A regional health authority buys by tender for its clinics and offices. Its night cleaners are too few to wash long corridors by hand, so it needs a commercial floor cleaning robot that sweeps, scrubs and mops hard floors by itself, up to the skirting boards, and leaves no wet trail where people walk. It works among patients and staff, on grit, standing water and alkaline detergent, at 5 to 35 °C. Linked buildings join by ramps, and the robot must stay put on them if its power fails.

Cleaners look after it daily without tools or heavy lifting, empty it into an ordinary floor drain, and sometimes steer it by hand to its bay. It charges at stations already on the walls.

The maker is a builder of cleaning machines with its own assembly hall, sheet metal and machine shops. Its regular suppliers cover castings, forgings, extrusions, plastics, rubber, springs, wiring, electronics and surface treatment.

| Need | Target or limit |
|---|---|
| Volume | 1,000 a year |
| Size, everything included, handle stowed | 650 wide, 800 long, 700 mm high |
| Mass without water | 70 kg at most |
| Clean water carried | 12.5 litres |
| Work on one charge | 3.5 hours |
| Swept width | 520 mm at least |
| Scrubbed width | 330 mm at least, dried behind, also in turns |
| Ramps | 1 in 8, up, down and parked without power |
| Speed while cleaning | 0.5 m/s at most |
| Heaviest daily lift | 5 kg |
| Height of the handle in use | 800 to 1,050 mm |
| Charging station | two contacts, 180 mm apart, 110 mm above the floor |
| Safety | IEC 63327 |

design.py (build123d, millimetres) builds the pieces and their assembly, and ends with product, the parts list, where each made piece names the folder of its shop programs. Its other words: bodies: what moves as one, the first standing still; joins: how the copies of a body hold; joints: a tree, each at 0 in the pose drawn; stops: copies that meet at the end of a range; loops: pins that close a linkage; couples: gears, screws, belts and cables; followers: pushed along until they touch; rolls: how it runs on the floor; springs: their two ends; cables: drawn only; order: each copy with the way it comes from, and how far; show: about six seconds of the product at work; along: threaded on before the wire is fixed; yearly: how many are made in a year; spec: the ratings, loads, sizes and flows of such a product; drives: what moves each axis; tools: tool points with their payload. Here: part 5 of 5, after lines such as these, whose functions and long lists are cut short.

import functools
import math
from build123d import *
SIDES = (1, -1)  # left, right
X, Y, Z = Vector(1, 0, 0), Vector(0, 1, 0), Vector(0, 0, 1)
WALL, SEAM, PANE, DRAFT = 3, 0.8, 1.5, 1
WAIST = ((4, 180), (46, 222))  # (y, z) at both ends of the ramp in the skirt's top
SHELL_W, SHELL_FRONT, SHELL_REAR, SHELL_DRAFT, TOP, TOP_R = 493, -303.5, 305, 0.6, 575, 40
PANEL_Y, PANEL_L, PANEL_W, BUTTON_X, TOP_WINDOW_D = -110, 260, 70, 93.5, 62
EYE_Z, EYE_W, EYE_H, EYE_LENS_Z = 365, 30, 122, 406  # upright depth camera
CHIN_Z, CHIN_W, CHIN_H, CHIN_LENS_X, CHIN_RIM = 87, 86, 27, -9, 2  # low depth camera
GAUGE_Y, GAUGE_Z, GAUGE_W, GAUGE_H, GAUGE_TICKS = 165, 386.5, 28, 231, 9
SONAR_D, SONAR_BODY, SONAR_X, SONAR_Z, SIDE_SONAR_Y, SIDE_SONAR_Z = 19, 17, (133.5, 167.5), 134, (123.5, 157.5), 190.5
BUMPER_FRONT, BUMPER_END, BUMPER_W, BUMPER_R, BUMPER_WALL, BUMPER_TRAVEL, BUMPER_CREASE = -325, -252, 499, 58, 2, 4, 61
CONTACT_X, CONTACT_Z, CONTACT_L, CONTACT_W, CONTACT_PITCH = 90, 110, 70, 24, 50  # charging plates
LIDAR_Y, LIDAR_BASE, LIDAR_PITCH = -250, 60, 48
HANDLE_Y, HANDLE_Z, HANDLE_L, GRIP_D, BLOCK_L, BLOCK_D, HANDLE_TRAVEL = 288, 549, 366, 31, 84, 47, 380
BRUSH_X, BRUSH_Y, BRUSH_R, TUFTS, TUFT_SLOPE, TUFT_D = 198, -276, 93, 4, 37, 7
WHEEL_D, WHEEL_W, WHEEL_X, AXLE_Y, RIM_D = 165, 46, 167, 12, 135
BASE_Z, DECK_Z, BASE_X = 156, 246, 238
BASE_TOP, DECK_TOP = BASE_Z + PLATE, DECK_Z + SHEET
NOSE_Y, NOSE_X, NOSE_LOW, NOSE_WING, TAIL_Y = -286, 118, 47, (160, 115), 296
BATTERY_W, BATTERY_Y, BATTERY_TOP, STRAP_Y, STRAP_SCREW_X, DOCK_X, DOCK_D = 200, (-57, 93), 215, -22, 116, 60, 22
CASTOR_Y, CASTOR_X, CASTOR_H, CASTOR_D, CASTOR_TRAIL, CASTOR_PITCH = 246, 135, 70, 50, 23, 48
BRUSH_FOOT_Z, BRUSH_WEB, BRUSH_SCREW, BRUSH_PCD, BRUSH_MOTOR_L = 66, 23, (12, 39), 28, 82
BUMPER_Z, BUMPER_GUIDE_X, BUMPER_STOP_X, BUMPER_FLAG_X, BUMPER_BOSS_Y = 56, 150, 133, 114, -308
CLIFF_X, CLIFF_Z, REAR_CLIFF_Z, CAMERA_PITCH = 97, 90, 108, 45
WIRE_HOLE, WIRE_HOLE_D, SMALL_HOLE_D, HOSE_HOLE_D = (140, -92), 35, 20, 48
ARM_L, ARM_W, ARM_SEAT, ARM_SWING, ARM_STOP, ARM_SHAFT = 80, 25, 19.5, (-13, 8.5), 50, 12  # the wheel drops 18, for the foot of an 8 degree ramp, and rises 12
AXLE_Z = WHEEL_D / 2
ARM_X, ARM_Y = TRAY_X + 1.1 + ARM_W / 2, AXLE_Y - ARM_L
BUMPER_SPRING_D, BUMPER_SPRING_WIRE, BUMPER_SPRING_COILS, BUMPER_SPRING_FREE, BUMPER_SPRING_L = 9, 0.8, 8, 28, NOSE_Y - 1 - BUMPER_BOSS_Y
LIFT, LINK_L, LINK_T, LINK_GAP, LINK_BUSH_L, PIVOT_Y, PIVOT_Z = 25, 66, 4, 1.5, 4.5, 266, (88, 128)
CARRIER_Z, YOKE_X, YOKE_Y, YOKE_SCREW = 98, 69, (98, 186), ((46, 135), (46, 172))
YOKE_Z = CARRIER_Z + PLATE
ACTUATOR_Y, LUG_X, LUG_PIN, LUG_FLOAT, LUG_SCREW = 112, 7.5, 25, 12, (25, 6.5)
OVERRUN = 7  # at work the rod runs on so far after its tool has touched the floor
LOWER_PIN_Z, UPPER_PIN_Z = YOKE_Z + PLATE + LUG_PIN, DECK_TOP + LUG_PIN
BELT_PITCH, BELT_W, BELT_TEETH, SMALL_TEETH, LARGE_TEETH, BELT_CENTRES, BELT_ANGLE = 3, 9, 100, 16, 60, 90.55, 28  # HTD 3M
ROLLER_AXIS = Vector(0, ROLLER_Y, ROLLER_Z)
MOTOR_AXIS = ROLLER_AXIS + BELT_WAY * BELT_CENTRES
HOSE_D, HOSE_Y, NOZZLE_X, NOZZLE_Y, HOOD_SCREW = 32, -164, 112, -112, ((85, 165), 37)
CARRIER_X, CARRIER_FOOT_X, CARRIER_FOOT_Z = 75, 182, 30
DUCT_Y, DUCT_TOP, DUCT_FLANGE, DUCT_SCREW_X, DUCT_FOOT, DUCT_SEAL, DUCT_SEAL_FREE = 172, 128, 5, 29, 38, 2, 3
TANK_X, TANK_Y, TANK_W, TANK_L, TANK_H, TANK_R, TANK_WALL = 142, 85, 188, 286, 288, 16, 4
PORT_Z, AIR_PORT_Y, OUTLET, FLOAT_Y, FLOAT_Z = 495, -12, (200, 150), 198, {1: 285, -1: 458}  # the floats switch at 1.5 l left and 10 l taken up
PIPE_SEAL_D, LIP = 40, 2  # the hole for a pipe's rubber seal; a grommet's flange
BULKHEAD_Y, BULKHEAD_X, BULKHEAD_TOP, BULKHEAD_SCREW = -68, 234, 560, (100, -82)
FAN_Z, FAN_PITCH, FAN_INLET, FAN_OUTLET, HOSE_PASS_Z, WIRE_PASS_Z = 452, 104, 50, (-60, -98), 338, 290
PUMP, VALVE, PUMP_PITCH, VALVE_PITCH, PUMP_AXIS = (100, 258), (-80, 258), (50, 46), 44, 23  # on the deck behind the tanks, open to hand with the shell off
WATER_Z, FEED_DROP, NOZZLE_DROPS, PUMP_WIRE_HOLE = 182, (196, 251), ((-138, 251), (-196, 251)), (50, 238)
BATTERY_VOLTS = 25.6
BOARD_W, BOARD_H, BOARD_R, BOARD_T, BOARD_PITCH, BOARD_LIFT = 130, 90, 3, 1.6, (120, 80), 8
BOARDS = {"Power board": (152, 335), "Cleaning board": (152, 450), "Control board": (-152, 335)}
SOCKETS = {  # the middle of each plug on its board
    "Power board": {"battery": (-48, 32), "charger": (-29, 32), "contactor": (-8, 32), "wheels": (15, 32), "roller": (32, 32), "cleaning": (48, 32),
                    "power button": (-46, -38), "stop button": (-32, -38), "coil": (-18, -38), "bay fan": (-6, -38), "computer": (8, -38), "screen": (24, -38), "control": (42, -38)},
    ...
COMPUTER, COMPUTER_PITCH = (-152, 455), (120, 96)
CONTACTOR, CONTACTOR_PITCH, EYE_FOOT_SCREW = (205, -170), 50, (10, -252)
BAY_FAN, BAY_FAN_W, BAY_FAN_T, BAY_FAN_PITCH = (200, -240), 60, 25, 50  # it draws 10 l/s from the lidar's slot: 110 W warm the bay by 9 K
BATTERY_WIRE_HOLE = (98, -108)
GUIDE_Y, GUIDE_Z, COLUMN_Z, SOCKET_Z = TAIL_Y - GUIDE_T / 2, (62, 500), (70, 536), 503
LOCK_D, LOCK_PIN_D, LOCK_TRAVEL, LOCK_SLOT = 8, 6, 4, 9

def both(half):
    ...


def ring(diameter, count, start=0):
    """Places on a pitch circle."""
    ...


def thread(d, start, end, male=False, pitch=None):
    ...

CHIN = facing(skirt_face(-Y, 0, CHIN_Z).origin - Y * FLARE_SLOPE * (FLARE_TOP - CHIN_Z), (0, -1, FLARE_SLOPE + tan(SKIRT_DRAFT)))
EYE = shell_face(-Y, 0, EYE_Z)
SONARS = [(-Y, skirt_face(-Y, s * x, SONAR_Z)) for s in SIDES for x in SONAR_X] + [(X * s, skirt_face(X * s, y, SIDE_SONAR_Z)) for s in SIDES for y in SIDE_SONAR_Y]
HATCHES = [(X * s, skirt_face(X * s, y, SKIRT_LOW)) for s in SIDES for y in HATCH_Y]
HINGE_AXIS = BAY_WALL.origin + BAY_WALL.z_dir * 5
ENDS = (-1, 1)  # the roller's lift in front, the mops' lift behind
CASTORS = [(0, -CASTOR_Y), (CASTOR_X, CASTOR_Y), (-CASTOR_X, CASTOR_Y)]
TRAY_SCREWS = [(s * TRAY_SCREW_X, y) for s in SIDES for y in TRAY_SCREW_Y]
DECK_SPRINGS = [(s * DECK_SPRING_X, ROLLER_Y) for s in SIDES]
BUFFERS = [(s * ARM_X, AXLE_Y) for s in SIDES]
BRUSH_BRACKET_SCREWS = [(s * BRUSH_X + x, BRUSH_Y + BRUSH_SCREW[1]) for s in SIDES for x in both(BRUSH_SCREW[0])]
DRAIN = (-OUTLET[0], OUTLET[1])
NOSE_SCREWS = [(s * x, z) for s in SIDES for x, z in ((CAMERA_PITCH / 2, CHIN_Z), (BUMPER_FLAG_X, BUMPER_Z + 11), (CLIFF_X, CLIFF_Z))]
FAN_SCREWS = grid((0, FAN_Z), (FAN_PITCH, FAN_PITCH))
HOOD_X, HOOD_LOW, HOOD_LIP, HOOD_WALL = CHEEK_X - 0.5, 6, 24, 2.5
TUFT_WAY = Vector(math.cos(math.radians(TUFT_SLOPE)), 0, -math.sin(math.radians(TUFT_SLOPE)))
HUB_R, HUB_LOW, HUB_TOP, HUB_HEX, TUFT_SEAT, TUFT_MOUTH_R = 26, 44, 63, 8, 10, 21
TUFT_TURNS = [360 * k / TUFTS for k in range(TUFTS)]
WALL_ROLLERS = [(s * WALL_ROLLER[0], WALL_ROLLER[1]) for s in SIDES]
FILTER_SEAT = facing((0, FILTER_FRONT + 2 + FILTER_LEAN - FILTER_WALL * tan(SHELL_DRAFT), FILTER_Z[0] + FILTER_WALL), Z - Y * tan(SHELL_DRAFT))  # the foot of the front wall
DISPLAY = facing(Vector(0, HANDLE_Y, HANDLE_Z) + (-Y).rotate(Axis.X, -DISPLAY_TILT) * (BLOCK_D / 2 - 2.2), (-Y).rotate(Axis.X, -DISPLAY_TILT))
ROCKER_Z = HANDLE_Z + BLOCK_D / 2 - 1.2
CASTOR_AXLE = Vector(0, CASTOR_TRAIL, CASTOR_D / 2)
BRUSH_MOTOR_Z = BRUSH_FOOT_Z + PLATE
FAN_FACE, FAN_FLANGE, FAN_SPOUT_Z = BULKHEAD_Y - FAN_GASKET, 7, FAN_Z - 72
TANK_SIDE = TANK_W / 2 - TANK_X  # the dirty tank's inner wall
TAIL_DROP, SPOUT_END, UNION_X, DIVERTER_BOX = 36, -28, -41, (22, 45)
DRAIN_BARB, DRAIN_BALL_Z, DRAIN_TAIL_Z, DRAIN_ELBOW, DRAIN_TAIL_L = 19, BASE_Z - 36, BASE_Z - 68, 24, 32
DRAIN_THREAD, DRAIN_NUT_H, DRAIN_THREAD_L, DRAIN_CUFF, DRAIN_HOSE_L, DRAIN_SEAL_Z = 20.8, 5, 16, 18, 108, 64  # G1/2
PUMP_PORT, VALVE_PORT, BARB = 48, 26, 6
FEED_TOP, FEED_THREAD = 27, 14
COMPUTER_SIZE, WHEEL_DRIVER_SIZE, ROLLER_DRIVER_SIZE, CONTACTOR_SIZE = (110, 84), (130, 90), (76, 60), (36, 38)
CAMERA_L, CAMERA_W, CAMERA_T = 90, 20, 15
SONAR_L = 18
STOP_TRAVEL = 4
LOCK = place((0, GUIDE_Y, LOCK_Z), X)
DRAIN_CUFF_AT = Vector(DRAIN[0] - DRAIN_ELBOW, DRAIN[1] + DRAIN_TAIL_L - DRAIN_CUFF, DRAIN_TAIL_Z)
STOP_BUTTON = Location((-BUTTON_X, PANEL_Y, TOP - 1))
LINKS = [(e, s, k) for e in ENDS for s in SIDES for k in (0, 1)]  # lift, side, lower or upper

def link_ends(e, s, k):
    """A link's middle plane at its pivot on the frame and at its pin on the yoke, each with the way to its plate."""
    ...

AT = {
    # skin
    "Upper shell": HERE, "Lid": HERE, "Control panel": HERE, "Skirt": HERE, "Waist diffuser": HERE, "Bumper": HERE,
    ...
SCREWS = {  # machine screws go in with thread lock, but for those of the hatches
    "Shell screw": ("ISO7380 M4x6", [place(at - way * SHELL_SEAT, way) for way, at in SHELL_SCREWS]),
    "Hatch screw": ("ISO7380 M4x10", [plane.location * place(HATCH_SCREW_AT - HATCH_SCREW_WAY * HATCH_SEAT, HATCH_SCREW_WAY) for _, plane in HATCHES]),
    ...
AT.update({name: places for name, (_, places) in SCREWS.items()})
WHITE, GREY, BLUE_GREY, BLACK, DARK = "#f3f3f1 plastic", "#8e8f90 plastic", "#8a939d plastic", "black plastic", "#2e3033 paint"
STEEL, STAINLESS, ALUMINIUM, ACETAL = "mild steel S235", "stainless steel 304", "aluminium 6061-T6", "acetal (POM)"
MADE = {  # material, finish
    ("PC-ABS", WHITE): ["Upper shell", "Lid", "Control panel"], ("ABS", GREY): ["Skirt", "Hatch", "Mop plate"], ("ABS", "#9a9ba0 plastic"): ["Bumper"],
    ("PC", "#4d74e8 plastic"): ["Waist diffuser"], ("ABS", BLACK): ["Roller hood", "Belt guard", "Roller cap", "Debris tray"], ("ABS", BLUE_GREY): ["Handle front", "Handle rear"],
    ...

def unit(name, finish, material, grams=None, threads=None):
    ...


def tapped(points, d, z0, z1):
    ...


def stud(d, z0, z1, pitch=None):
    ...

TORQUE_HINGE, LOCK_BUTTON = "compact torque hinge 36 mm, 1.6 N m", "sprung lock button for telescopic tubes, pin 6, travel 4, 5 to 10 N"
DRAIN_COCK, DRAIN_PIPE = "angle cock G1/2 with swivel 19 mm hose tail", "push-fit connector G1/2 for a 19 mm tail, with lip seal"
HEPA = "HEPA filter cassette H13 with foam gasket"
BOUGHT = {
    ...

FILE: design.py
    "Tank nut": unit("rivet nut M6, closed end, flush", "stainless steel", STAINLESS, threads=tapped([(0, 0)], 6, 0, 14)), "Cap nut": unit("rivet nut M5, closed end, flush", "stainless steel", STAINLESS, threads=tapped([(0, 0)], 5, 0, 14)),
    "Tank spout": unit("spin-weld tank fitting M32x1.5", BLACK, "HDPE", threads=stud(HOSE_D, SPOUT_END, UNION_X - 3, 1.5)),
    "Diverter": unit("three-way air valve 32 mm with sealed union and hose tails, 24 V 5 W actuator, spring return", "#5b5f66 plastic", "PP", 380, [thread(HOSE_D, (UNION_X, 0, 0), (SPOUT_END, 0, 0), pitch=1.5)]),
    "Float valve": unit("ball float shut-off 32 mm with demister mesh", WHITE, "PP"), "Dust bag": unit("fleece dust bag 0.9 l, class M", "#f0efe8 fabric", "felt", 12),
    "Sight tube": unit("sight tube 8 x 220 with sealing elbows", "#62c2ff plastic", "silicone rubber"),
    "Float switch": unit("float switch, side entry, 5 V", WHITE, "PP", 14), "Water outlet": unit("spin-weld tank outlet with strainer, 6 mm hose tail", BLACK, "HDPE"),
    "Drain outlet": unit("spin-weld tank outlet, 19 mm hose tail", BLACK, "HDPE"),
    "Drain valve": unit(DRAIN_COCK, BLACK, "PP", threads=stud(DRAIN_THREAD, BASE_Z, BASE_TOP + DRAIN_THREAD_L, 1.814)), "Drain plug": unit(DRAIN_COCK, "#c0281e plastic", "PP"),
    "Drain nut": unit("lock nut G1/2", BLACK, "PP", threads=[thread(DRAIN_THREAD, (0, 0, 0), (0, 0, DRAIN_NUT_H), pitch=1.814)]),
    "Drain pipe": unit(DRAIN_PIPE, BLACK, "PP", threads=[thread(DRAIN_THREAD, (0, 0, 0), (0, 0, 14), pitch=1.814)]), "Drain seal": unit(DRAIN_PIPE, "black rubber", "rubber EPDM"),
    "Drain hose": unit("concertina drain hose 19 mm, draws out to 450", "black rubber", "rubber EPDM"),
    "Hose clip": {**unit("spring band hose clip 25 mm", "stainless steel", "stainless spring steel 301"), "flexible": True},
    "HEPA filter": unit(HEPA, WHITE, "PP", 60), "Filter gasket": unit(HEPA, "black rubber", "foam"),
    "Fan": unit("bypass suction fan, brushless with driver, 24 V 200 W", "#33363b plastic", "PA6-GF30", 1250, [thread(4, (x, FAN_FACE, z), (x, FAN_FACE - FAN_FLANGE, z)) for x, z in FAN_SCREWS]),
    "Silencer": unit("exhaust silencer 32 mm", BLACK, "PP", 60), "Pump": unit("diaphragm pump 24 V 8 W, 300 ml/min", BLACK, "PP", 240), "Water valve": unit("solenoid valve 24 V 4 W, two outlets", BLACK, "PP", 95),
    "Computer": unit("navigation computer, fanless, 24 V 25 W, with gyroscope and radio", DARK, ALUMINIUM, 560), "Wheel driver": unit("dual hub motor driver 24 V, 2 x 15 A, 30 A peak, CAN, with two brake outputs and stop input", DARK, ALUMINIUM, 430),
    "Roller driver": unit("brushless motor driver 24 V 10 A, with thermistor input", DARK, ALUMINIUM, 150), "Contactor": unit("contactor 24 V coil, 50 A DC", BLACK, "PA6", 120),
    "Lock body": unit(LOCK_BUTTON, "stainless steel", STAINLESS), "Lock pin": unit(LOCK_BUTTON, "stainless steel", STAINLESS),
    "Bay fan": unit("axial fan 60 x 25, 12 V 2 W, 10 l/s", BLACK, "PBT-GF30", 60),
    "Speed rocker": unit("sealed rocker switch 5 V", "#7c858f plastic", "PA6", 5), "Handle display": unit("display strip 5 V, self-adhesive", "#101114 plastic", "glass", 3),
    **{name: {"bought": size} for size, names in {"ISO4032 M4": ["Contact nut", "Hinge nut"], "ISO4032 M8": ["Feed nut"], "INSERT M5x10": ["Bumper insert", "Mop insert"], "DIN6799 10": ["Arm clip", "Roller clip"], "DIN6799 6": ["Link clip"], "DIN6799 5": ["Actuator clip"],
                                                  "ISO2338 6x28": ["Stop pin"], "ISO2338 4x30": ["Drive pin"], "ISO2338 4x35": ["Shoe pin"], "BEARING 6001": ["Inner ring", "Outer ring"],
                                                  "ISO4026 M5x10": ["Large set screw"], "ISO4026 M3x4": ["Small set screw"], "STANDOFF M3x10": ["Board standoff"], "CLINCH M4": ["Deck nut", "Bulkhead nut", "Stay nut"],
                                                  "CLINCH M5": ["Bracket nut", "Strap nut"], "CLINCH M6": ["Tray nut", "Castor nut", "Collar nut"]}.items() for name in names},
    **{name: unit("CLINCH M5", "stainless steel", "stainless steel 420") for name in ("Yoke nut", "End nut")},  # hardened, as sold for stainless sheet
    **{name: {"bought": size, "finish": {"Shell screw": "#f3f3f1 paint", "Hatch screw": "#6f7072 paint"}.get(name, "stainless steel")} for name, (size, _) in SCREWS.items()},
}
PIECES = {**{name: {"folder": name.lower().replace(" ", "_"), "material": material, "finish": finish} for (material, finish), names in MADE.items() for name in names}, **BOUGHT}


def every(*names):
    return [f"{name}-{k + 1}" for name in names for k in range(len(AT[name]))]


def some(name, *numbers):
    return [f"{name}-{k}" for k in numbers]


def share(k, parts, *names):
    """The copies of those pieces that belong to the k-th of so many like units."""
    return [copy for name in names for n in [len(AT[name]) // parts] for copy in every(name)[k * n:(k + 1) * n]]


def spot(copy):
    name, number = copy.rsplit("-", 1)
    return AT[name][int(number) - 1]


def xyz(v):
    return [round(c, 4) for c in Vector(v)]


# ---------------------------------------------------------------- what moves

HANDS, TOOLS, CASTOR_NAMES = ("left", "right"), ("roller deck", "mop carrier"), ("front castor", "left castor", "right castor")
LINK_NAMES = [f"{TOOLS[e > 0]} {HANDS[s < 0]} {('lower', 'upper')[k]} link" for e, s, k in LINKS]


def lift_copies(k):
    """What rises with either tool."""
    return share(k, 2, "Lift yoke", "Lower lug", "Lug screw", "Yoke screw", "Yoke nut") + some("Actuator pin", k + 1) + some("Actuator clip", k + 1) + share(k, 2, "Link pin", "Link clip")[1::2]


BODIES = {
    "frame": ["Base plate-1"],
    **{f"{hand} arm": share(k, 2, "Swing arm", "Axle cap", "Arm bush", "Stop pin", "Hub stator", "Hub brake", "Axle screw") + some("Buffer", k + 1) for k, hand in enumerate(HANDS)},
    **{f"{hand} wheel": share(k, 2, "Hub rotor", "Tyre") for k, hand in enumerate(HANDS)},
    **{f"{hand} brush": share(k, 2, "Brush shaft", "Brush hub", "Brush washer", "Tuft", "Brush screw") for k, hand in enumerate(HANDS)},
    **{f"{hand} wall roller": share(k, 2, "Wall roller") for k, hand in enumerate(HANDS)},
    **{name + part: share(k, 3, piece) for k, name in enumerate(CASTOR_NAMES) for part, piece in (("", "Castor fork"), (" wheel", "Castor wheel"))},
    **{name: share(k, 8, "Lift link", "Link bush") for k, name in enumerate(LINK_NAMES)},
    **{f"{tool} {part}": share(k, 2, piece) for k, tool in enumerate(TOOLS) for part, piece in (("actuator", "Actuator"), ("rod", "Actuator rod"))},
    "roller deck": lift_copies(0) + every("Roller deck", "End plate", "Roller hood", "Outer ring", "Bearing housing", "Roller motor", "Belt", "Belt guard", "Roller cap", "Spray bar", "Bar plug", "Feed tail", "Feed nut",
                                          "Hood flap", "Debris tray", "Tray ramp", "Tray pin", "End thumb screw", "End nut", "Spring seat", "Hood screw", "Housing screw", "Roller motor screw", "Cover screw"),
    "roller": every("Roller brush", "Roller shaft", "Inner ring", "Roller clip", "Drive pin", "Large pulley", "Large set screw"),
    "roller rotor": every("Roller rotor", "Small pulley", "Small set screw"),
    "mop carrier": lift_copies(1) + every("Mop carrier", "Squeegee bar", "Squeegee insert", "Blade insert", "Mop pad", "Mop plate", "Mop insert", "Carrier thumb screw", "Squeegee spigot", "Spigot seal", "Spigot screw", "Front blade", "Rear blade", "Blade strip", "End seal", "Wall roller screw", "Blade screw"),
    "bumper": every("Bumper", "Bumper guide", "Bumper insert"),
    "lid": every("Lid", "Hinge leaf", "Lid screw"),
    "handle": every("Handle column", "Handle bar", "Handle front", "Handle rear", "Handle grip", "Column shoe", "Shoe pin", "Lock body", "Speed rocker", "Handle display", "Bar screw", "Column screw"),
    "lock pin": every("Lock pin"), "stop button": every("Stop button head"), "drain plug": every("Drain plug"),
}


def joint(name, kind, on, at, axis, span=None, moves=None, **more):
    return {"name": name, "type": kind, "on": on, "moves": moves or name, "at": xyz(at), "axis": xyz(axis), **({"range": list(span)} if span else {}), **more}


JOINTS, LOOPS = [], []
for k, (s, hand) in enumerate(zip(SIDES, HANDS)):
    JOINTS += [joint(f"{hand} arm", "hinge", "frame", (s * ARM_X, ARM_Y, AXLE_Z), X, ARM_SWING, holds_by="load"),  # the floor holds it up against its spring
               joint(f"{hand} wheel", "hinge", f"{hand} arm", (s * WHEEL_X, AXLE_Y, AXLE_Z), X),
               joint(f"{hand} brush", "hinge", "frame", (s * BRUSH_X, BRUSH_Y, HUB_TOP), -Z * s)]
for name, (x, y) in zip(CASTOR_NAMES, CASTORS):
    JOINTS += [joint(name, "hinge", "frame", (x, y, CASTOR_H), Z), joint(f"{name} wheel", "hinge", name, Vector(x, y, 0) + CASTOR_AXLE, X)]
for k, (e, tool) in enumerate(zip(ENDS, TOOLS)):
    for name, link in list(zip(LINK_NAMES, LINKS))[4 * k:4 * k + 4]:
        (pivot, _), (pin, _) = link_ends(*link)
        JOINTS.append(joint(name, "hinge", "frame", pivot, -X * e))
        if link[1:] == (1, 0):
            JOINTS.append(joint(f"{tool} pin", "hinge", name, pin, X * e, moves=tool))
        else:
            LOOPS.append({"between": [name, tool], "at": xyz(pin), "axis": xyz(X)})
    JOINTS += [joint(f"{tool} actuator", "hinge", "frame", (0, e * ACTUATOR_Y, UPPER_PIN_Z), X),
               joint(("roller lift", "mop lift")[k], "slide", f"{tool} actuator", (0, e * ACTUATOR_Y, BASE_TOP), Z, (-OVERRUN, LIFT), f"{tool} rod")]
    LOOPS.append({"between": [f"{tool} rod", tool], "at": [0, e * ACTUATOR_Y, LOWER_PIN_Z], "axis": xyz(X)})
LID_SWING, DRAIN_SWING, TRAY_WALLS = 95, 90, every("Left tray wall", "Right tray wall")
JOINTS += [
    joint("roller", "hinge", "roller deck", ROLLER_AXIS, X), joint("roller rotor", "hinge", "roller deck", MOTOR_AXIS, X),  # its underside runs backward
    *(joint(f"{hand} wall roller", "hinge", "mop carrier", (x, y, CARRIER_FOOT_Z), Z) for hand, (x, y) in zip(HANDS, WALL_ROLLERS)),
    joint("bumper", "slide", "frame", (0, NOSE_Y, BUMPER_Z), Y, (0, BUMPER_TRAVEL)),
    joint("lid", "hinge", "frame", HINGE_AXIS, -X, (0, LID_SWING), holds_by=["Hinge-1", "Hinge leaf-1"]),
    joint("handle", "slide", "frame", (0, GUIDE_Y, GUIDE_Z[1]), Z, (0, HANDLE_TRAVEL), holds_by=["Lock pin-1", "Handle guide-1"]),
    joint("lock pin", "slide", "handle", LOCK.position, X, (0, LOCK_TRAVEL)),
    joint("stop button", "slide", "frame", STOP_BUTTON.position, -Z, (0, STOP_TRAVEL), holds_by=["Stop button-1", "Stop button head-1"]),
    joint("drain plug", "hinge", "frame", (*DRAIN, DRAIN_BALL_Z), X, (0, DRAIN_SWING), holds_by=["Drain valve-1", "Drain plug-1"]),
]
STOPS = [*({"joint": f"{hand} arm", "at": at, "between": [f"Stop pin-{k + 1}", TRAY_WALLS[k]]} for k, hand in enumerate(HANDS) for at in ARM_SWING),
         {"joint": "bumper", "at": 0, "between": ["Bumper guide-1", "Bumper bush-1"]}, {"joint": "bumper", "at": BUMPER_TRAVEL, "between": ["Bumper-1", "Bumper buffer-1"]},
         {"joint": "lid", "at": 0, "between": ["Lid-1", "Upper shell-1"]},
         {"joint": "handle", "at": 0, "between": ["Handle front-1", "Guide bush-1"]}, {"joint": "handle", "at": HANDLE_TRAVEL, "between": ["Column shoe-1", "Guide bush-1"]}]
SPRINGS = [*({"copy": f"Wheel spring-{k + 1}", "from": [f"{HANDS[k]} arm", [x, y, AXLE_Z + ARM_SEAT]], "to": ["frame", [x, y, BASE_Z]]} for k, (x, y) in enumerate(BUFFERS)),
           *({"copy": f"Deck spring-{k + 1}", "from": ["roller deck", [x, y, YOKE_Z]], "to": ["frame", [x, y, BASE_Z]]} for k, (x, y) in enumerate(DECK_SPRINGS)),
           *({"copy": f"Bumper spring-{k + 1}", "from": ["bumper", [s * BUMPER_GUIDE_X, BUMPER_BOSS_Y, BUMPER_Z]], "to": ["frame", [s * BUMPER_GUIDE_X, BUMPER_BOSS_Y + BUMPER_SPRING_L, BUMPER_Z]]} for k, s in enumerate(SIDES))]
BELT_RATIO = LARGE_TEETH / SMALL_TEETH
DRIVES = [*({"joint": f"{hand} wheel", "by": share(k, 2, "Hub stator", "Hub rotor"), "rated": 6, "peak": 12, "speed": 140 * 6, "brake": True} for k, hand in enumerate(HANDS)),
          *({"joint": f"{hand} brush", "by": share(k, 2, "Brush motor", "Brush shaft"), "rated": 1.5, "peak": 3, "speed": 110 * 6} for k, hand in enumerate(HANDS)),
          *({"joint": name, "by": share(k, 2, "Actuator", "Actuator rod"), "rated": 500, "peak": 500, "speed": 10, "brake": True} for k, name in enumerate(("roller lift", "mop lift"))),
          {"joint": "roller", "by": ["Roller motor-1", "Roller rotor-1"], "rated": 2.15, "peak": 3, "speed": 3000 * 6 / BELT_RATIO}]


def pairs(how, firsts, seconds):
    """Joins of each first copy with the second that it falls to."""
    return [[copy, seconds[k * len(seconds) // len(firsts)], how] for k, copy in enumerate(firsts)]


SHELL, SKIRT, BASE, DECK = (every(name) for name in ("Upper shell", "Skirt", "Base plate", "Upper deck"))
TANK_COPIES = every("Clean tank", "Dirty tank")
JOINS = [
    *pairs("glue", every("Upright window", "Gauge", "Screen", "Control panel", "Range sensor", "Gauge light"), SHELL), *pairs("glue", every("Low window", "Low bezel"), SKIRT),
    *pairs("glue", every("Lens"), every("Upright window", "Low window", "Top window")), *pairs("glue", every("Top window"), every("Control panel")),
    *pairs("glue", every("Waist light"), BASE), *pairs("glue", every("Handle display", "Speed rocker"), every("Handle front")), *pairs("glue", every("End seal"), every("Rear blade")),
    *pairs("glue", every("Mop pad"), every("Mop plate")),  # hook-and-loop tape: the pads peel off to be washed
    *pairs("glue", every("Ultrasonic head", "Dock receiver"), SKIRT),
    *pairs("press", every("Bumper insert"), every("Bumper")), *pairs("press", every("Mop insert"), every("Mop plate")), *pairs("press", every("Squeegee insert", "Blade insert"), every("Squeegee bar")),  # knurled, and melted in
    *pairs("press", every("Tuft"), every("Brush hub")), *pairs("press", every("Sight tube"), TANK_COPIES),  # ferrules and elbows are barbed
    *pairs("glue", every("Hood flap"), every("Roller hood")), *pairs("glue", every("Tray ramp"), every("Debris tray")),
    *pairs("glue", every("Spigot seal"), every("Squeegee spigot")),
    *pairs("glue", every("Bulkhead seal"), DECK), *pairs("glue", every("Battery pad"), every("Tray floor")), *pairs("press", every("Bar plug"), every("Spray bar")), *pairs("rests", every("Dust bag"), some("Basket", 2)),
    *pairs("press", every("Bumper bush", "Strap nut"), BASE), *pairs("press", every("Collar nut"), BASE + DECK), *pairs("press", every("Deck nut"), DECK), *pairs("press", every("Tray nut"), TRAY_WALLS),
    *pairs("press", every("Bulkhead nut", "Board standoff"), every("Bulkhead")), *pairs("press", every("Stay nut"), every("Hatch stay")), *pairs("press", every("Castor nut"), every("Castor bracket")),
    *pairs("press", every("Bracket nut"), every("Brush bracket")), *pairs("press", every("Yoke nut"), every("Roller deck", "Mop carrier")), *pairs("press", every("End nut"), every("Roller deck")),
    *pairs("press", every("Arm bush"), every("Swing arm")), *pairs("press", every("Stop pin"), every("Swing arm")), *pairs("press", every("Link bush"), every("Lift link")),
    *pairs("press", every("Drive pin"), every("Roller shaft")), *pairs("press", every("Inner ring"), every("Roller shaft")), *pairs("press", every("Outer ring"), every("Bearing housing")),
    *pairs("press", every("Lock body"), every("Handle column")), *pairs("crimp", every("Tank nut"), TANK_COPIES), *pairs("crimp", every("Cap nut"), TANK_COPIES),
    *pairs("weld", every("Water outlet", "Drain outlet"), TANK_COPIES), *pairs("weld", every("Tank spout"), TANK_COPIES[1:]), *pairs("weld", every("Feed tail"), every("Spray bar")),
    *pairs("press", every("Float switch"), every("Switch seal")), *pairs("press", every("Float valve"), every("Tank seal")), *pairs("press", every("Tank seal"), TANK_COPIES[1:]), *pairs("press", every("Drain hose"), every("Drain valve")),
    *pairs("press", every("Filter cover"), every("Filter box")), *pairs("press", every("Silencer"), every("Fan")),  # push fits that a hand undoes
    *pairs("clamp", every("Hose clip"), every("Drain hose")), *pairs("clamp", every("Guide collar"), every("Handle guide")),
    *pairs("press", every("Handle grip"), every("Handle bar")), *pairs("press", every("Shoe pin"), every("Handle column")),
]


# ---------------------------------------------------------------- order of assembly

def put(which, way=None, travel=0, **more):
    """One step: copies, or all copies of a piece, from that way."""
    which = which if isinstance(which, list) else [which] if which[0] == "@" else every(which)
    return [{"put": which, **({"from": xyz(way), "travel": travel} if way else {}), **more}]


def axial(which, travel=20, sign=1, axis="z_axis"):
    """Steps that bring each copy in along an axis of its own."""
    ways = {}
    for copy in which if isinstance(which, list) else every(which):
        ways.setdefault(tuple(xyz(getattr(spot(copy), axis).direction * sign)), []).append(copy)
    return [step for way, found in ways.items() for step in put(found, way, travel)]


def via(which, *moves):
    """One step along several straight moves, given from its place outward."""
    return put(which, moves[0].normalized(), moves[0].length, path=[xyz(move) for move in moves])


def clips(which):
    return axial(which, 20, -1, "x_axis")


def group(name, *steps):
    return [{"group": name, "steps": [step for part in steps for step in part]}]


def with_nuts(name, sheet, nuts):
    """A sheet piece gets its clinch nuts on the press."""
    return group(name, put([sheet]), axial(nuts, 5))


def arm_steps(k):
    def mine(*names):
        return share(k, 2, *names)

    return group(f"{HANDS[k]} arm", put(mine("Swing arm")), axial(mine("Arm bush"), sign=-1), axial(mine("Stop pin"), 30, -1), put(some("Buffer", k + 1), Z, 20),
                 put(mine("Hub stator", "Hub brake", "Hub rotor", "Tyre"), -Z, 120), put(mine("Axle cap"), -Z, 20), axial(mine("Axle screw"))) + put(f"@{HANDS[k]} arm", X * SIDES[k], 50)


def yoke_steps(k):
    """The yoke with its lugs and links, onto its tool."""
    steps = put(share(k, 2, "Lift yoke"), Z, 60) + axial(share(k, 2, "Yoke screw")) + put(share(k, 2, "Lower lug"), Z, 40) + axial(share(k, 2, "Lug screw"))
    for n in range(4 * k, 4 * k + 4):
        steps += group(LINK_NAMES[n], put(share(n, 8, "Lift link")), axial(share(n, 8, "Link bush"), 10, -1)) + put(f"@{LINK_NAMES[n]}", Y * ENDS[k], 60)
    steps += axial(share(k, 2, "Link pin")[1::2], 15, -1) + clips(share(k, 2, "Link clip")[1::2]) + put(share(k, 2, "Actuator", "Actuator rod"), Z, 30)
    return steps + via(some("Actuator pin", k + 1), X * 32, Y * 40 * ENDS[k], Z * 200) + clips(some("Actuator clip", k + 1))


def spindle_steps(k):
    way = X * SIDES[k]
    steps = put(share(k, 2, "Bearing housing"))
    for n in (1, 2):
        steps += put(some("Inner ring", 2 * k + n) + some("Outer ring", 2 * k + n), way, 25)
    shaft = group(f"{HANDS[k]} stub", put(share(k, 2, "Roller shaft")), axial(share(k, 2, "Drive pin"), 35))
    return group(f"{HANDS[k]} spindle", steps, shaft, put(f"@{HANDS[k]} stub", -way, 50), clips(share(k, 2, "Roller clip")))


def window_steps(name, k):
    return group(name.lower(), put(name), axial(some("Lens", k), 10))


def tank_steps(k, *fittings):
    return group(f"{HANDS[k]} tank", put([TANK_COPIES[k]]), axial(share(k, 2, "Tank nut", "Cap nut") + every(("Water outlet", "Drain outlet")[k]), 25, -1),
                 axial(share(k, 2, "Switch seal"), 10, -1), axial(share(k, 2, "Float switch"), 55, -1), put(share(k, 2, "Sight tube"), X * SIDES[k], 15), *fittings)


NOSE_SENSOR_SCREWS, EYE_SENSOR_SCREWS = every("Sensor screw")[:len(NOSE_SCREWS)], every("Sensor screw")[len(NOSE_SCREWS):]
DECK_SCREWS = every("Deck screw")
ORDER = [
    *put("Base plate"), *axial(every("Strap nut") + share(0, 2, "Collar nut"), 5), *put(every("Base grommet", "Small grommet", "Hose grommet"), Z, 10), *put("Post", Z, 20), *axial(share(0, 2, "Post screw")), *axial("Bumper bush", sign=-1), *put("Waist light", Z, 10), *put("Lidar standoff", Z, 10),
    *put(some("Depth camera", 1) + some("Cliff sensor", 1, 2) + every("Bumper sensor", "Bumper buffer"), -Y, 20), *axial(NOSE_SENSOR_SCREWS), *put(every("Buffer")[2:], -Z, 20),
    *(step for k, stay in enumerate(every("Hatch stay")) for step in with_nuts(f"stay {k + 1}", stay, share(k, 4, "Stay nut")) + put(f"@stay {k + 1}", -Z, 20)), *axial("Stay screw"),
    *group("drive", put("Arm shaft"), *(with_nuts(f"{hand} wall", TRAY_WALLS[k], share(k, 2, "Tray nut")) + put(f"@{hand} wall", X * SIDES[k], 50) + arm_steps(k) for k, hand in enumerate(HANDS)), clips("Arm clip"), put("Wheel spring", Z, 30)),
    *put("@drive", -Z, 180), *axial(every("Frame screw")[:len(TRAY_SCREWS)]),
    *(step for k, name in enumerate(CASTOR_NAMES) for step in group(name, put(share(k, 3, "Castor bracket")), axial(share(k, 3, "Castor nut"), 5), put(share(k, 3, "Castor plate", "Castor fork", "Castor wheel"), -Z, 20), axial(share(k, 3, "Castor screw")),
                                                               axial(some("Cliff sensor", k + 2)[:k]), axial(some("Rear sensor screw", k)[:k])) + put(f"@{name}", -Z, 120)),
    *axial(every("Frame screw")[len(TRAY_SCREWS):]),
    *(step for k, hand in enumerate(HANDS) for step in group(f"{hand} brush drive", put(share(k, 2, "Brush bracket")), axial(share(k, 2, "Bracket nut"), 5), put(share(k, 2, "Brush motor", "Brush shaft"), Z, 30), axial(share(k, 2, "Brush motor screw"))) + put(f"@{hand} brush drive", -Z, 120)),
    *axial(every("Bracket screw")[:len(BRUSH_BRACKET_SCREWS)]),
    *group("roller deck", put("Roller deck"), axial(share(0, 2, "Yoke nut") + every("End nut"), 5), put("Roller hood", -Z, 100), axial("Hood screw"), axial("Hood flap", 5),
           group("spray bar", put("Spray bar"), axial("Feed tail", 5), axial("Bar plug", 10)), put("@spray bar", -Z, 100), axial("Feed nut"), put(every("Roller motor", "Roller rotor"), X, 30), axial("Roller motor screw"),
           spindle_steps(1), put("@right spindle", X, 30), axial(share(1, 2, "Housing screw")),
           group("belt drive", put("Belt"), put("Large pulley", -X, 20), put("Small pulley", -X, 20)), put("@belt drive", -X, 30), axial("Large set screw", 15), axial("Small set screw", 10),
           put("Belt guard", -X, 30), axial(share(1, 2, "Cover screw")), put("Roller brush", X, 400),
           axial(share(1, 2, "Tray pin")), group("debris tray", put("Debris tray"), put("Tray ramp", -Y, 10)), put("@debris tray", X, 400),
           group("roller end", put("End plate"), spindle_steps(0), put("@left spindle", -X, 30), axial(share(0, 2, "Housing screw")), put("Roller cap", X, 30), axial(share(0, 2, "Cover screw", "Tray pin"))),
           put("@roller end", X, 50), axial("End thumb screw"), yoke_steps(0), put("Spring seat", Z, 10), put("Deck spring", Z, 15)),
    *put("@roller deck", -Z, 280),
    *group("mop carrier", put("Mop carrier"), axial(share(1, 2, "Yoke nut"), 5), yoke_steps(1), put("Squeegee spigot", -Z, 100), axial("Spigot screw"), put("Spigot seal", -Z, 10),
           group("squeegee", put("Squeegee bar"), axial(every("Squeegee insert", "Blade insert")), put("Front blade", -Y, 10), put("Rear blade", Y, 10), put("End seal", -Z, 10), *(put(some("Blade strip", k + 1), Y * e, 10) for k, e in enumerate(ENDS)),
                 axial("Blade screw"), put("Wall roller", Z, 10), axial("Wall roller screw")), put("@squeegee", -Z, 60),
           *(group(f"{hand} mop", put(share(k, 2, "Mop plate")), axial(share(k, 2, "Mop insert")), put(share(k, 2, "Mop pad"), -Z, 10)) + put(f"@{hand} mop", -Z, 20) for k, hand in enumerate(HANDS)), axial("Carrier thumb screw", 12)),
    *put("@mop carrier", -Z, 280), *axial(every("Link pin")[::2], 15, -1), *clips(every("Link clip")[::2]),
    *group("strap", put("Battery strap"), put("Battery socket", -Z, 25), put("Socket nut", Z, 25)), *put("@strap", Z, 20), *axial(every("Bracket screw")[len(BRUSH_BRACKET_SCREWS):]),
    *group("drain cock", put(every("Drain valve", "Drain plug")), put("Drain hose", Y, 20), put("Hose clip", Y, 110)), *put("@drain cock", -Z, 25), *put("Drain nut", Z, 20), *put(every("Drain pipe", "Drain seal"), Z, 20),
    *put(some("Guide collar", 1), Z, 20), *put("Handle guide", Z, 120), *axial(some("Pinch screw", 1), 32), *axial(share(0, 2, "Collar screw")),
    *group("skirt", put("Skirt"), axial("Charging plate"), axial("Contact screw"), axial("Contact sleeve", 10), axial("Contact washer", 10), axial("Contact nut", 10), axial("Low bezel", 10), window_steps("Low window", 2), put("@low window", CHIN.z_dir, 10)),
    *put("@skirt", Z, 470), *axial("Skirt screw", 70), *axial(every("Ultrasonic head", "Dock receiver"), 25), *put("Waist diffuser", Z, 330), *put("Lidar", Z, 10), *axial("Lidar screw"),
    *group("bumper", put("Bumper"), axial("Bumper insert"), axial("Bumper spring")), *put("@bumper", -Y, 80), *axial("Bumper guide", 40),
    *group("deck", put("Upper deck"), axial(every("Deck nut") + share(1, 2, "Collar nut"), 5), put(every("Grommet", "Deck grommet", "Deck hose grommet"), Z, 10), put(every("Upper lug", "Wheel driver", "Roller driver", "Contactor"), Z, 20),
           group("camera", put("Camera bracket"), put(some("Depth camera", 2), -Y, 10), axial(EYE_SENSOR_SCREWS)), put("@camera", Z, 20), axial(DECK_SCREWS[2:]),
           group("bulkhead", put("Bulkhead"), put(every("Bulkhead nut", "Board standoff", "Bulkhead grommet"), Y, 12), put(some("Fan gasket", 1), -Y, 10), put(some("Fan gasket", 2), Y, 10),
                 group("filter box", put("Filter box"), put("Box seal", -X, 10)), put("@filter box", Y, 20), group("fan", put("Fan"), put("Silencer", -Z, 20)), put("@fan", -Y, 20), axial("Fan screw")),
           put("@bulkhead", Z, 60), axial(DECK_SCREWS[:2]), put("Bulkhead seal", Z, 30), put("Bay fan", Z, 30), axial("Bay fan screw", 35),
           tank_steps(1, put(every("Tank spout", "Tank seal"), X, 45), put("Diverter", X, 20)), put("@right tank", Z, 30), via("Float valve", -X * 40, Vector(-22, TANK_Y - AIR_PORT_Y, 0), Z * 140),
           tank_steps(0), put("@left tank", Z, 30), axial("Tank screw")),
    *put("@deck", Z, 260), *axial(share(1, 2, "Post screw")), *via(some("Actuator pin", 3), X * 26, Z * 30, X * 250), *via(some("Actuator pin", 4), X * 33, Z * 30, Y * 25, Z * 290), *clips(some("Actuator clip", 3, 4)),
    *put(every("Computer", *BOARDS), -Y, 10), *axial(every("Computer screw", "Board screw"), 45), *put(every("HEPA filter", "Filter gasket"), FILTER_SEAT.z_dir, 150), *put("Filter cover", Z, 15),
    *put(some("Tank gasket", 1, 2), Z, 10), *put("Basket", Z, 120), *put("Dust bag", Z, 100), *put(some("Tank gasket", 3, 4), Z, 10), *put("Tank cap", Z, 25), *axial("Cap thumb screw", 12),
    *put(some("Guide collar", 2), Z, 260), *axial(some("Pinch screw", 2), 32), *axial(share(1, 2, "Collar screw")), *put(every("Pump", "Water valve"), Z, 20), *axial("Pump screw"),
    *group("column", put("Handle column"), put("Column shoe", -Z, 30), axial("Shoe pin", 40), put(every("Lock body", "Lock pin"), X, 20)), *put("@column", Z, 440), *put("Guide bush", Z, 70), *axial("Bush screw"),
    *group("upper shell", put("Upper shell"), axial("Screen"), axial("Gauge", 10), axial("Gauge light", 10), axial("Range sensor", 12, -1), window_steps("Upright window", 1), put("@upright window", EYE.z_dir, 10),
           group("control panel", put("Control panel"), window_steps("Top window", 3), put("@top window", Z, 10), put("Top camera", -Z, 15), axial("Top camera screw"),
                 put(every("Stop button", "Stop button head"), Z, 35), put("Power button", Z, 35), put(every("Stop button nut", "Power button nut"), -Z, 35)), put("@control panel", Z, 40),
           group("lid", put("Lid"), *(put(share(k, 2, "Hinge", "Hinge leaf"), -Z, 20) for k in (0, 1)), axial("Lid screw")), put("@lid", Z, 60), axial("Hinge screw"), axial("Hinge nut", 10)),
    *put("@upper shell", Z, 380), *axial("Shell screw"),
    *group("handle bar", put("Handle bar"), put("Handle front", -Y, 30), put("Handle rear", Y, 30), axial("Bar screw", 45), axial("Handle grip", 150), put("Speed rocker", Z, 10), axial("Handle display", 5)),
    *put("@handle bar", Z, 80), *axial("Column screw", 45),
    *(step for k, hand in enumerate(HANDS) for step in group(f"{hand} brush", put(share(k, 2, "Brush hub")), *(put([tuft], TUFT_WAY.rotate(Axis.Z, turn), 20) for tuft, turn in zip(share(k, 2, "Tuft"), TUFT_TURNS))) + put(f"@{hand} brush", -Z, 25)), *put("Brush washer", -Z, 10), *axial("Brush screw"),
    *put("Battery", -Z, 220), *group("tray floor", put("Tray floor"), put("Battery pad", Z, 10)), *put("@tray floor", -Z, 20), *axial("Floor screw"),
    *(step for k, (_, plane) in enumerate(HATCHES) for step in via(some("Hatch", k + 1), -plane.y_dir * 9, plane.z_dir * 30)), *axial("Hatch screw"),
]

# ---------------------------------------------------------------- cables and hoses
#
# Supply rails
#   Battery, 25.6 V, 40 A fuse, two cores of 6 mm2: LiFePO4 pack -> power board; the charging plates feed it at 15 A through a 20 A fuse and an ideal diode.
#   Logic, 25.6 V, 5 A fuse, through the power button: the computer with its cameras and lidar, 32 W; 12 V for screen and bay fan; 5 V for the control board and its sensors.
#   Drives, 25.6 V, precharged through 33 ohms and then switched by the contactor: 20 A fuse -> wheel driver and brakes; 10 A fuse -> roller driver; 15 A fuse -> cleaning board.
#   Mean draw at work, 275 W: roller 105 at 530 rpm, suction 90, computer and sensors 40, wheels and brakes 22, side brushes 10, water and lights 8; 3.5 h from 95% of the pack.
# Stop circuit
#   One NC contact of the stop button feeds the contactor's coil, the other the wheel driver's stop input. Either drops the brakes, as does any loss of power.
#   The control board switches the coil's return, so its watchdog, the bumper and the floor sensors open the contactor too; it reads the drives' rail to find a welded contact.
#   It switches the precharge too, for half a second before the contactor closes, and breaks off if the rail doesn't rise; at all other times an open contactor leaves the drives dead.
# Drivers and inputs
#   Hub motors with Hall sensors and encoders: wheel driver, one 6 mm cable each; their brakes: its brake outputs, one 3 mm cable each; CAN from the control board.
#   Roller motor with Hall sensors and thermistor: roller driver, 6 mm cable; speed and fault lines from the control board.
#   Cleaning board: fan 8 A (10 A fuse, speed line), brush motors 2 x 1.5 A, pump, water valve, diverter and lights (MOSFETs, a resettable fuse each), lift actuators 2 x 1.5 A (H-bridges).
#   Control board: 10 ultrasonic heads (the rear two on the side heads' bus), 2 range, 2 bumper and 4 floor sensors, 2 dock receivers, 2 float switches, the handle's rocker and display.
#   Computer: lidar, 2 depth cameras, top camera, screen, control board. The leads to the upper shell hang in loops, and are plugged in with the shell 280 up.

BLACK_WIRE, RED_WIRE, GREY_WIRE, CLEAR_HOSE, RIBBED_HOSE = "black rubber", "#b3261e rubber", "grey rubber", "#cfe3ea plastic", "#3a3c40 rubber"
HUB_CABLE_X, LOW_RUN, FLOOR_RUN, HIGH_RUN = 138, BASE_Z - 9, BASE_TOP + 10, 212  # the runs lie under the base plate, on it, and over the wheels
BOARD_FACE, PUMP_Z = BULKHEAD_Y - BOARD_LIFT - BOARD_T, DECK_TOP + PUMP_AXIS
COMPUTER_FACE, DOCK_LEAD = BULKHEAD_Y - 38, Vector(DOCK_X, STRAP_Y - DOCK_D / 2, BATTERY_TOP + 12)
SEATS = [(0, 0), *ring(13.5, 6, 15), *ring(24, 16, 10)]  # side by side in a grommet


def cable(d, finish, *corners, moving=None, radius=3.4):
    """A cable through those corners, bent to a radius of so many diameters. moving: a body, and how many of the last corners it carries."""
    corners = [Vector(c) for c in corners]
    bodies = ["frame" if not moving or k < len(corners) - moving[1] else moving[0] for k in range(len(corners))]
    ways = [(b - a).normalized() for a, b in zip(corners, corners[1:])]
    through = [[bodies[0], xyz(corners[0]), xyz(ways[0])]]
    for body, corner, before, after in zip(bodies[1:], corners[1:], ways, ways[1:]):
        half, r = math.radians(before.get_angle(after)) / 2, radius * d
        leg, middle = r * math.tan(half), corner + (after - before).normalized() * r * (1 / math.cos(half) - 1)
        arc = [(corner - before * leg, before), *[(middle, (before + after).normalized())] * (half > 0.5), (corner + after * leg, after)]
        through += [[body, xyz(at), xyz(way)] for at, way in arc if (at - Vector(through[-1][1])).length > 1]
    return {"d": d, "finish": finish, "through": [*(p for p in through if (corners[-1] - Vector(p[1])).length > 1), [bodies[-1], xyz(corners[-1]), xyz(ways[-1])]]}


def twin(start, end, *corners):
    """A red and a black core side by side; at each end they lie 2.5 apart along that way."""
    ways = [start, *[(start + end + Z).normalized()] * (len(corners) - 2), end]
    return [cable(1.2, finish, *(Vector(c) + way * 1.25 * s for c, way in zip(corners, ways)), radius=5) for s, finish in zip(SIDES, (RED_WIRE, BLACK_WIRE))]


def plug(board, name, depth, shift=0):
    """From a socket straight forward."""
    x, z = (a + b for a, b in zip(BOARDS[f"{board} board"], SOCKETS[f"{board} board"][name]))
    return [(x + shift, BOARD_FACE, z), (x + shift, BOARD_FACE - depth, z)]


def seat(side, k, z):
    return (side * (WIRE_HOLE[0] + SEATS[k][0]), WIRE_HOLE[1] + SEATS[k][1], z)


def sink(lead, side, k, z):
    """On from a lead, down through a grommet to that height."""
    knee = [(seat(side, k, 0)[0], lead[-1][1], DECK_TOP + 62)] * (lead[-1][2] > DECK_TOP + 100)
    return [*lead, *knee, seat(side, k, DECK_TOP + 20), seat(side, k, z)]


def riser(side, low, high):
    """Up through the grommet beside the pump."""
    return [(PUMP_WIRE_HOLE[0] + 3 * side, PUMP_WIRE_HOLE[1] + 2 * side, z) for z in (low, high)]


def computer_port(x, z, depth):
    return [(x, COMPUTER_FACE, z), (x, COMPUTER_FACE - depth, z)]


def behind(name, number, x, y, *depths):
    """Points behind a copy, in its own coordinates."""
    return [(AT[name][number - 1] * Pos(x, y, -depth)).position for depth in depths]


HOSES_DRAWN = [
    cable(HOSE_D + 6, RIBBED_HOSE, (0, TANK_Y, PORT_Z - TAIL_DROP), (0, TANK_Y, HOSE_PASS_Z), (0, HOSE_Y, HOSE_PASS_Z), (0, HOSE_Y, CARRIER_Z + 32), moving=("roller deck", 1), radius=3.05),
    cable(HOSE_D + 6, RIBBED_HOSE, (0, DUCT_Y, PORT_Z - TAIL_DROP), (0, DUCT_Y, DUCT_TOP), moving=("mop carrier", 1)),
    cable(BARB + 3, CLEAR_HOSE, (*OUTLET, DECK_TOP - 24), (*OUTLET, WATER_Z), (*FEED_DROP, WATER_Z), (*FEED_DROP, PUMP_Z), (PUMP[0] + PUMP_PORT, PUMP[1], PUMP_Z)),
    cable(BARB + 3, CLEAR_HOSE, (PUMP[0] - PUMP_PORT, PUMP[1], PUMP_Z), (VALVE[0] + VALVE_PORT, VALVE[1], PUMP_Z)),
    *(cable(BARB + 3, CLEAR_HOSE, (VALVE[0] - VALVE_PORT, VALVE[1] - s * BARB, PUMP_Z), (*drop, PUMP_Z), (*drop, WATER_Z), *turns, (s * NOZZLE_X, NOZZLE_Y, WATER_Z), (s * NOZZLE_X, NOZZLE_Y, CARRIER_Z - HOOD_WALL + FEED_TOP), moving=("roller deck", 1))
      for s, drop, turns in zip(SIDES, NOZZLE_DROPS, ([(-60, 140, WATER_Z), (NOZZLE_X, 140, WATER_Z)], [(-NOZZLE_X, 120, WATER_Z)]))),
]
POWER_CABLES = [
    *(cable(5, finish, *plug("Power", "battery", 55, 3 * s), *(Vector(*BATTERY_WIRE_HOLE, z) + X * 3 * s for z in (DECK_TOP + 25, DOCK_LEAD.Z)), DOCK_LEAD + Vector(3 * s, -32), DOCK_LEAD + Vector(3 * s, 0.5))
      for s, finish in zip(SIDES, (RED_WIRE, BLACK_WIRE))),
    *(cable(3.5, finish, *sink(plug("Power", "charger", 45, 2 * s), 1, k, HIGH_RUN + 8 + 2 * s), (seat(1, k, 0)[0], 190, HIGH_RUN + 8 + 2 * s), *turns, (s * 115, 298, 190), (s * 115, 298, CONTACT_Z + 2))
      for s, k, finish, turns in ((1, 9, RED_WIRE, [(115, 260, HIGH_RUN)]), (-1, 10, BLACK_WIRE, [(100, 256, HIGH_RUN), (-115, 256, HIGH_RUN)]))),
    cable(7, RED_WIRE, *plug("Power", "contactor", 92), (*CONTACTOR, 345), (*CONTACTOR, DECK_TOP + 45)),
    cable(3, BLACK_WIRE, *plug("Power", "coil", 80), (165, CONTACTOR[1] + 10, 285), (CONTACTOR[0] - CONTACTOR_SIZE[0] / 2, CONTACTOR[1] + 10, 285)),
    cable(3.5, BLACK_WIRE, *plug("Power", "stop button", 110), (110, -188, 505), (-BUTTON_X, -188, 505), (-BUTTON_X, PANEL_Y, 520), (-BUTTON_X, PANEL_Y, TOP - 31)),
    cable(3, BLACK_WIRE, (-85, -245, DECK_TOP + 31), (-85, -245, 400), (-30, -215, 400), (-30, -215, 490), (-BUTTON_X - 4, -135, 490), (-BUTTON_X - 4, PANEL_Y, 525), (-BUTTON_X - 4, PANEL_Y, TOP - 31)),
    cable(3, BLACK_WIRE, *plug("Power", "bay fan", 118), (170, BAY_FAN[1] + 29, 297), (BAY_FAN[0], BAY_FAN[1] + 29, 297), (BAY_FAN[0], BAY_FAN[1] + 29, DECK_TOP + BAY_FAN_T)),
    cable(3.5, BLACK_WIRE, *plug("Power", "power button", 100), (BUTTON_X, -178, 505), (BUTTON_X, PANEL_Y, 520), (BUTTON_X, PANEL_Y, TOP - 28)),
    cable(7, RED_WIRE, *plug("Power", "wheels", 122), (-100, -200, 367), (-100, -200, DECK_TOP + 31)),
    cable(5, RED_WIRE, *plug("Power", "roller", 160), (130, -240, 335), (130, -240, DECK_TOP + 25)),
    cable(6, RED_WIRE, *plug("Power", "cleaning", 40), *plug("Cleaning", "supply", 40)[::-1]),
    cable(4, BLACK_WIRE, *plug("Power", "computer", 72), (60, -150, 388), (-70, -150, 388), *computer_port(-112, 430, 40)[::-1]),
    cable(4, BLACK_WIRE, *plug("Power", "screen", 132), *behind("Screen", 1, 110, 0, 50, 8)),
    cable(4, GREY_WIRE, *plug("Power", "control", 62), (60, -140, 377), *plug("Control", "supply", 62)[::-1]),
]
MOTOR_CABLES = [
    cable(6, BLACK_WIRE, (-65, -195, 271), (seat(1, 4, 0)[0], -195, 271), seat(1, 4, 271), seat(1, 4, 203), (HUB_CABLE_X, AXLE_Y, 203), (HUB_CABLE_X, AXLE_Y, AXLE_Z + 12.5), moving=("left arm", 1)),
    cable(6, BLACK_WIRE, (seat(-1, 0, 0)[0], -170, 271), seat(-1, 0, 271), seat(-1, 0, 195), (-HUB_CABLE_X, AXLE_Y, 195), (-HUB_CABLE_X, AXLE_Y, AXLE_Z + 12.5), moving=("right arm", 1)),
    cable(3, BLACK_WIRE, (-65, -203, 271), (seat(1, 0, 0)[0], -203, 271), seat(1, 0, 271), seat(1, 0, 209), (HUB_CABLE_X, AXLE_Y + 6, 209), (HUB_CABLE_X, AXLE_Y + 6, AXLE_Z + 11), moving=("left arm", 1)),
    cable(3, BLACK_WIRE, (seat(-1, 1, 0)[0], -170, 264), seat(-1, 1, 264), seat(-1, 1, 201), (-HUB_CABLE_X, AXLE_Y + 6, 201), (-HUB_CABLE_X, AXLE_Y + 6, AXLE_Z + 11), moving=("right arm", 1)),
    cable(6, BLACK_WIRE, (72, -236, 262), (30, -236, 262), (-60, -215, 288), (-120, -150, 288), seat(-1, 5, 288), seat(-1, 5, 125), (-135, -160, 111), (-135, MOTOR_AXIS.Y + 16, 111), moving=("roller deck", 2)),
    cable(5, BLACK_WIRE, *plug("Cleaning", "fan", 80), (75, -158, FAN_Z), (44, -158, FAN_Z)),
    *(cable(3.5, BLACK_WIRE, *sink(plug("Cleaning", f"{hand} brush", 84), 1, k, FLOOR_RUN), *turns, (s * BRUSH_X, BRUSH_Y + 9, FLOOR_RUN), (s * BRUSH_X, BRUSH_Y + 9, BRUSH_MOTOR_Z + BRUSH_MOTOR_L))
      for s, hand, k, turns in zip(SIDES, HANDS, (19, 18), ([], [(110, -198, FLOOR_RUN), (-110, -198, FLOOR_RUN)]))),
    cable(3.5, BLACK_WIRE, *sink(plug("Cleaning", "pump", 84), 1, 2, HIGH_RUN + 3), (138, 170, HIGH_RUN + 3), *riser(1, HIGH_RUN + 3, 310), (82, PUMP[1], 310), (82, PUMP[1], PUMP_Z + 18)),
    cable(3.5, BLACK_WIRE, *sink(plug("Cleaning", "valve", 84), 1, 3, HIGH_RUN), (130, 170, HIGH_RUN), *riser(-1, HIGH_RUN, 293), (-40, VALVE[1], 293), (VALVE[0] + 12, VALVE[1], 293)),
    cable(3.5, BLACK_WIRE, *plug("Cleaning", "diverter", 50), (70, -128, WIRE_PASS_Z - 3.5), (0, -110, WIRE_PASS_Z - 3.5), (0, -30, WIRE_PASS_Z - 3.5), (35, TANK_Y, WIRE_PASS_Z - 3.5), (35, TANK_Y, PORT_Z - 24)),
    *(cable(3.5, BLACK_WIRE, *sink(plug("Cleaning", name, 84), 1, k, 228), (x, e * ACTUATOR_Y, 228), (48, e * ACTUATOR_Y, 228), moving=(f"{tool} actuator", 1))
      for e, tool, name, k, x in zip(ENDS, TOOLS, ("roller lift", "mop lift"), (16, 12), (90, 128))),
]
STRIP_Z = BASE_TOP + 1.1
LIGHT_CABLES = [
    *twin(X, X, *sink(plug("Cleaning", "waist lights", 84), 1, 7, FLOOR_RUN), (170, -66, FLOOR_RUN), (216.5, -66, FLOOR_RUN), (216.5, -66, BASE_TOP + 2)),
    *(core for s in SIDES for core in twin(X, X, (s * 216.5, -80, STRIP_Z), (s * 208, -204, STRIP_Z))), *twin(Y, Y, (12, -208, STRIP_Z), (-12, -208, STRIP_Z)),
    *(core for s, turns in zip(SIDES, ([], [(60, -130, 381), (-225, -130, 381)]))
      for core in twin(X, Y, *plug("Cleaning", "gauge lights", 50), *turns, (s * 225, -128, 277), (s * 238.5, -85, 269), (s * 238.5, GAUGE_Y + 16, 269), (s * 241.4, GAUGE_Y + 16, GAUGE_Z - 100))),
]


def nose_lead(s, x, y, z, k):
    """From a sensor on the nose up over the base plate to its seat in the right grommet, in that order backward."""
    run = FLOOR_RUN + 1
    across_front = [(-100, -190, run), (s * x, -192, run)] if s > 0 else [(s * x - 10, -200, run)]
    return [seat(-1, k, run), *across_front, (s * x, y, run), (s * x, y, z)]


def sonar_lead(number):
    (way, _), (tail, out) = SONARS[number - 1], behind("Ultrasonic head", number, 0, 0, SONAR_L, SONAR_L + 9)
    s, k = (1 if tail.X > 0 else -1), (13, 14, 21, 22, 11, 12, 8, 9)[number - 1]
    lead = plug("Control", f"{HANDS[s < 0]} {'side' if way.X else 'front'} sonars", 36, 3 - 6 * (number % 2))
    if way.X:
        run = tail.Z + 3 * (number % 2)
        return sink(lead, -1, k, 236 if s > 0 else run) + [(120, -70, 236), (165, -50, 236)] * (s > 0) + [(out.X, -20, run), out, tail]
    return sink(lead, -1, k, 233 if s > 0 else LOW_RUN) + [seat(1, k, 233), seat(1, k, LOW_RUN)] * (s > 0) + [(tail.X, -250, LOW_RUN), out + Y * 5, tail]


def tail_lead(s, k):
    """From the control board to the rear of the base plate."""
    return [*sink(plug("Control", "tail", 36, k - 8), -1, k, 200), (-150, 190, 200), (-120, 262, 200), *[(100, 262, 200)] * (s > 0)]


FLEX_Y = [GUIDE_Y + y for y in (-4, 0, 3.8)]
FLEX = [*sink(plug("Control", "handle", 45), -1, 3, 205), (-125, 200, 205), (-56, 295, 205), (-56, 295, 52), (0, FLEX_Y[2], 52), (0, FLEX_Y[2], 300), (0, FLEX_Y[1], 300),
        (0, FLEX_Y[1], 95), (0, FLEX_Y[0], 95), (0, FLEX_Y[0], 536), (0, 273, 544)]
FLEX_TAILS = [(both(1.5), [(0, 274, 558), (0, HANDLE_Y - 3, ROCKER_Z - 4)]), (both(0.5), [DISPLAY.origin + Y * 4, DISPLAY.origin])]  # to the rocker and the display
SIGNAL_CABLES = [
    cable(5, GREY_WIRE, *plug("Cleaning", "signals", 104), (70, -182, 385), *plug("Control", "signals", 104)[::-1]),
    cable(4, GREY_WIRE, *plug("Control", "computer", 50), *computer_port(-172, 430, 22)[::-1]),
    cable(3, GREY_WIRE, *plug("Control", "wheel driver", 112), (-180, -190, 315), (-180, -190, DECK_TOP + 31)),
    cable(3, GREY_WIRE, *plug("Control", "roller driver", 148), (90, -226, 310), (90, -226, DECK_TOP + 25)),
    cable(5, GREY_WIRE, *computer_port(-122, 480, 44), (-122, -150, 330), (-110, -199, 330), *behind("Screen", 1, -110, 0, 40, 8)),
    cable(3.5, GREY_WIRE, (-130, -85, COMPUTER[1] + COMPUTER_SIZE[1] / 2), (-130, -85, 535), (-80, -150, 535), (-80, -150, 410), (-80, -185, 410), (-80, -185, 520), (0, PANEL_Y, 535), (0, PANEL_Y, TOP - WALL - 10)),
    cable(4, GREY_WIRE, *computer_port(-142, 445, 105), (-45, -286, 298), (0, -286, 298), (0, -286, EYE_Z - CAMERA_L / 2)),
    cable(4, GREY_WIRE, *sink(computer_port(-162, 445, 40), -1, 4, FLOOR_RUN), (-110, -170, FLOOR_RUN), (-36, -245, FLOOR_RUN), (-36, -294, FLOOR_RUN), (-36, -294, CHIN_Z + CAMERA_W / 2)),
    cable(3, GREY_WIRE, *sink(computer_port(-152, 430, 45), -1, 17, FLOOR_RUN - 1), (-100, -150, FLOOR_RUN - 1), (0, LIDAR_Y + 12, FLOOR_RUN - 1), (0, LIDAR_Y + 12, WAIST[0][1])),
    *(cable(2, GREY_WIRE, *plug("Control", "rangers", 135, 2 * s), *([(-100, -215, 440), (100, -215, 440)] if s > 0 else [(-198, -213, 305), (-180, -240, 305)]), *behind("Range sensor", k + 1, 0, -2, 30, 5)) for k, s in enumerate(SIDES)),
    *(cable(2.5, GREY_WIRE, *sonar_lead(number + 1)) for number in range(len(SONARS))),
    *(cable(2.5, GREY_WIRE, *behind("Ultrasonic head", 6 + 2 * k, 3, 0, SONAR_L, SONAR_L + 9), (s * 213, 266, SIDE_SONAR_Z), *behind("Ultrasonic head", 9 + k, 0, 0, SONAR_L + 18, SONAR_L)) for k, s in enumerate(SIDES)),
    *(cable(2, GREY_WIRE, *tail_lead(0, (6, 7)[k]), *behind("Dock receiver", k + 1, 0, 0, SONAR_L + 24, SONAR_L)) for k in (0, 1)),
    *(cable(2, GREY_WIRE, *tail_lead(s, k), (s * 140, 276, 203), (s * 200, 280, 203), (s * 200, 297, 185), (s * 200, 297, 132), (s * 200, PIVOT_Y, 132), (s * 200, PIVOT_Y, REAR_CLIFF_Z + 6)) for s, k in zip(SIDES, (2, 10))),
    *(cable(2, GREY_WIRE, *sink(plug("Control", f"{hand} nose", 36, shift), -1, k, 0)[:-1], *nose_lead(s, x, NOSE_Y - 5, z, k))
      for s, hand, seats in zip(SIDES, HANDS, ((15, 16), (18, 19))) for k, shift, x, z in zip(seats, (-3, 3), (BUMPER_FLAG_X, CLIFF_X), (BUMPER_Z + 15, CLIFF_Z + 6))),
    *(core for s in SIDES for core in twin(Z, Y, *plug("Control", "floats", 52, 1.5 * s), (-35, -130 + s, WIRE_PASS_Z + 2 * s), (2 * s, -95, WIRE_PASS_Z), (2 * s, -30, WIRE_PASS_Z), (s * 27, 40, WIRE_PASS_Z),
                                           *[(-27, FLOAT_Y, WIRE_PASS_Z)] * (s < 0), (s * 27, FLOAT_Y, FLOAT_Z[s]), (-s * (TANK_SIDE + LIP + 10), FLOAT_Y, FLOAT_Z[s]))),
    *(cable(0.5, "#c98a2e plastic", *(Vector(c) + X * x for c in FLEX + tail), moving=("handle", 6)) for xs, tail in FLEX_TAILS for x in xs),
]
CABLES = HOSES_DRAWN + POWER_CABLES + MOTOR_CABLES + LIGHT_CABLES + SIGNAL_CABLES

RUN = 300
product = {
    "name": "Floor cleaning robot",
    "yearly": 1000,
    "pieces": PIECES, "bodies": BODIES, "joins": JOINS, "joints": JOINTS, "stops": STOPS, "loops": LOOPS, "springs": SPRINGS, "drives": DRIVES, "cables": CABLES, "order": ORDER,
    "couples": [{"follows": "roller rotor", "drive": "roller", "between": ["Small pulley-1", "Large pulley-1"], "belt": "Belt-1"}],
    "followers": [{"joint": "lock pin", "between": ["Lock pin-1", "Handle guide-1"], "toward": 1}],
    "rolls": {"along": xyz(-Y), "wheels": [*([f"{hand} wheel", f"Tyre-{k + 1}"] for k, hand in enumerate(HANDS)), *([f"{name} wheel", f"Castor wheel-{k + 1}"] for k, name in enumerate(CASTOR_NAMES))]},
    "tools": [{"on": copy, "at": [s * TANK_X, TANK_Y, DECK_TOP + TANK_H / 2], "payload_kg": 12.5} for s, copy in zip(SIDES, TANK_COPIES)],
    "show": [{"move": {"roller lift": LIFT, "mop lift": LIFT}, "seconds": 0.6}, {"move": {"lid": LID_SWING}, "seconds": 0.8}, {"move": {"lid": 0, "roller lift": 0, "mop lift": 0}, "seconds": 0.8},
             {"light": True, "move": {"roll": RUN, "left brush": 1080, "right brush": 1080, "roller": 2880}, "seconds": 3, "steady": True},
             {"move": {"roller lift": LIFT, "mop lift": LIFT, "handle": HANDLE_TRAVEL}, "seconds": 1}],
    "spec": {"size": [None, 645, 585], "grams": 61500, "volts": BATTERY_VOLTS, "watts": 275, "run_hours": 3.5,
             "flows": [{"of": "water", "bar": 0.03, "in": [*DRAIN, DECK_TOP + 3], "out": xyz(DRAIN_CUFF_AT + Y * (DRAIN_HOSE_L - 3)), "open": {"drain plug": DRAIN_SWING}, "shut": {"drain plug": 0}, "bore": 10}]},
}
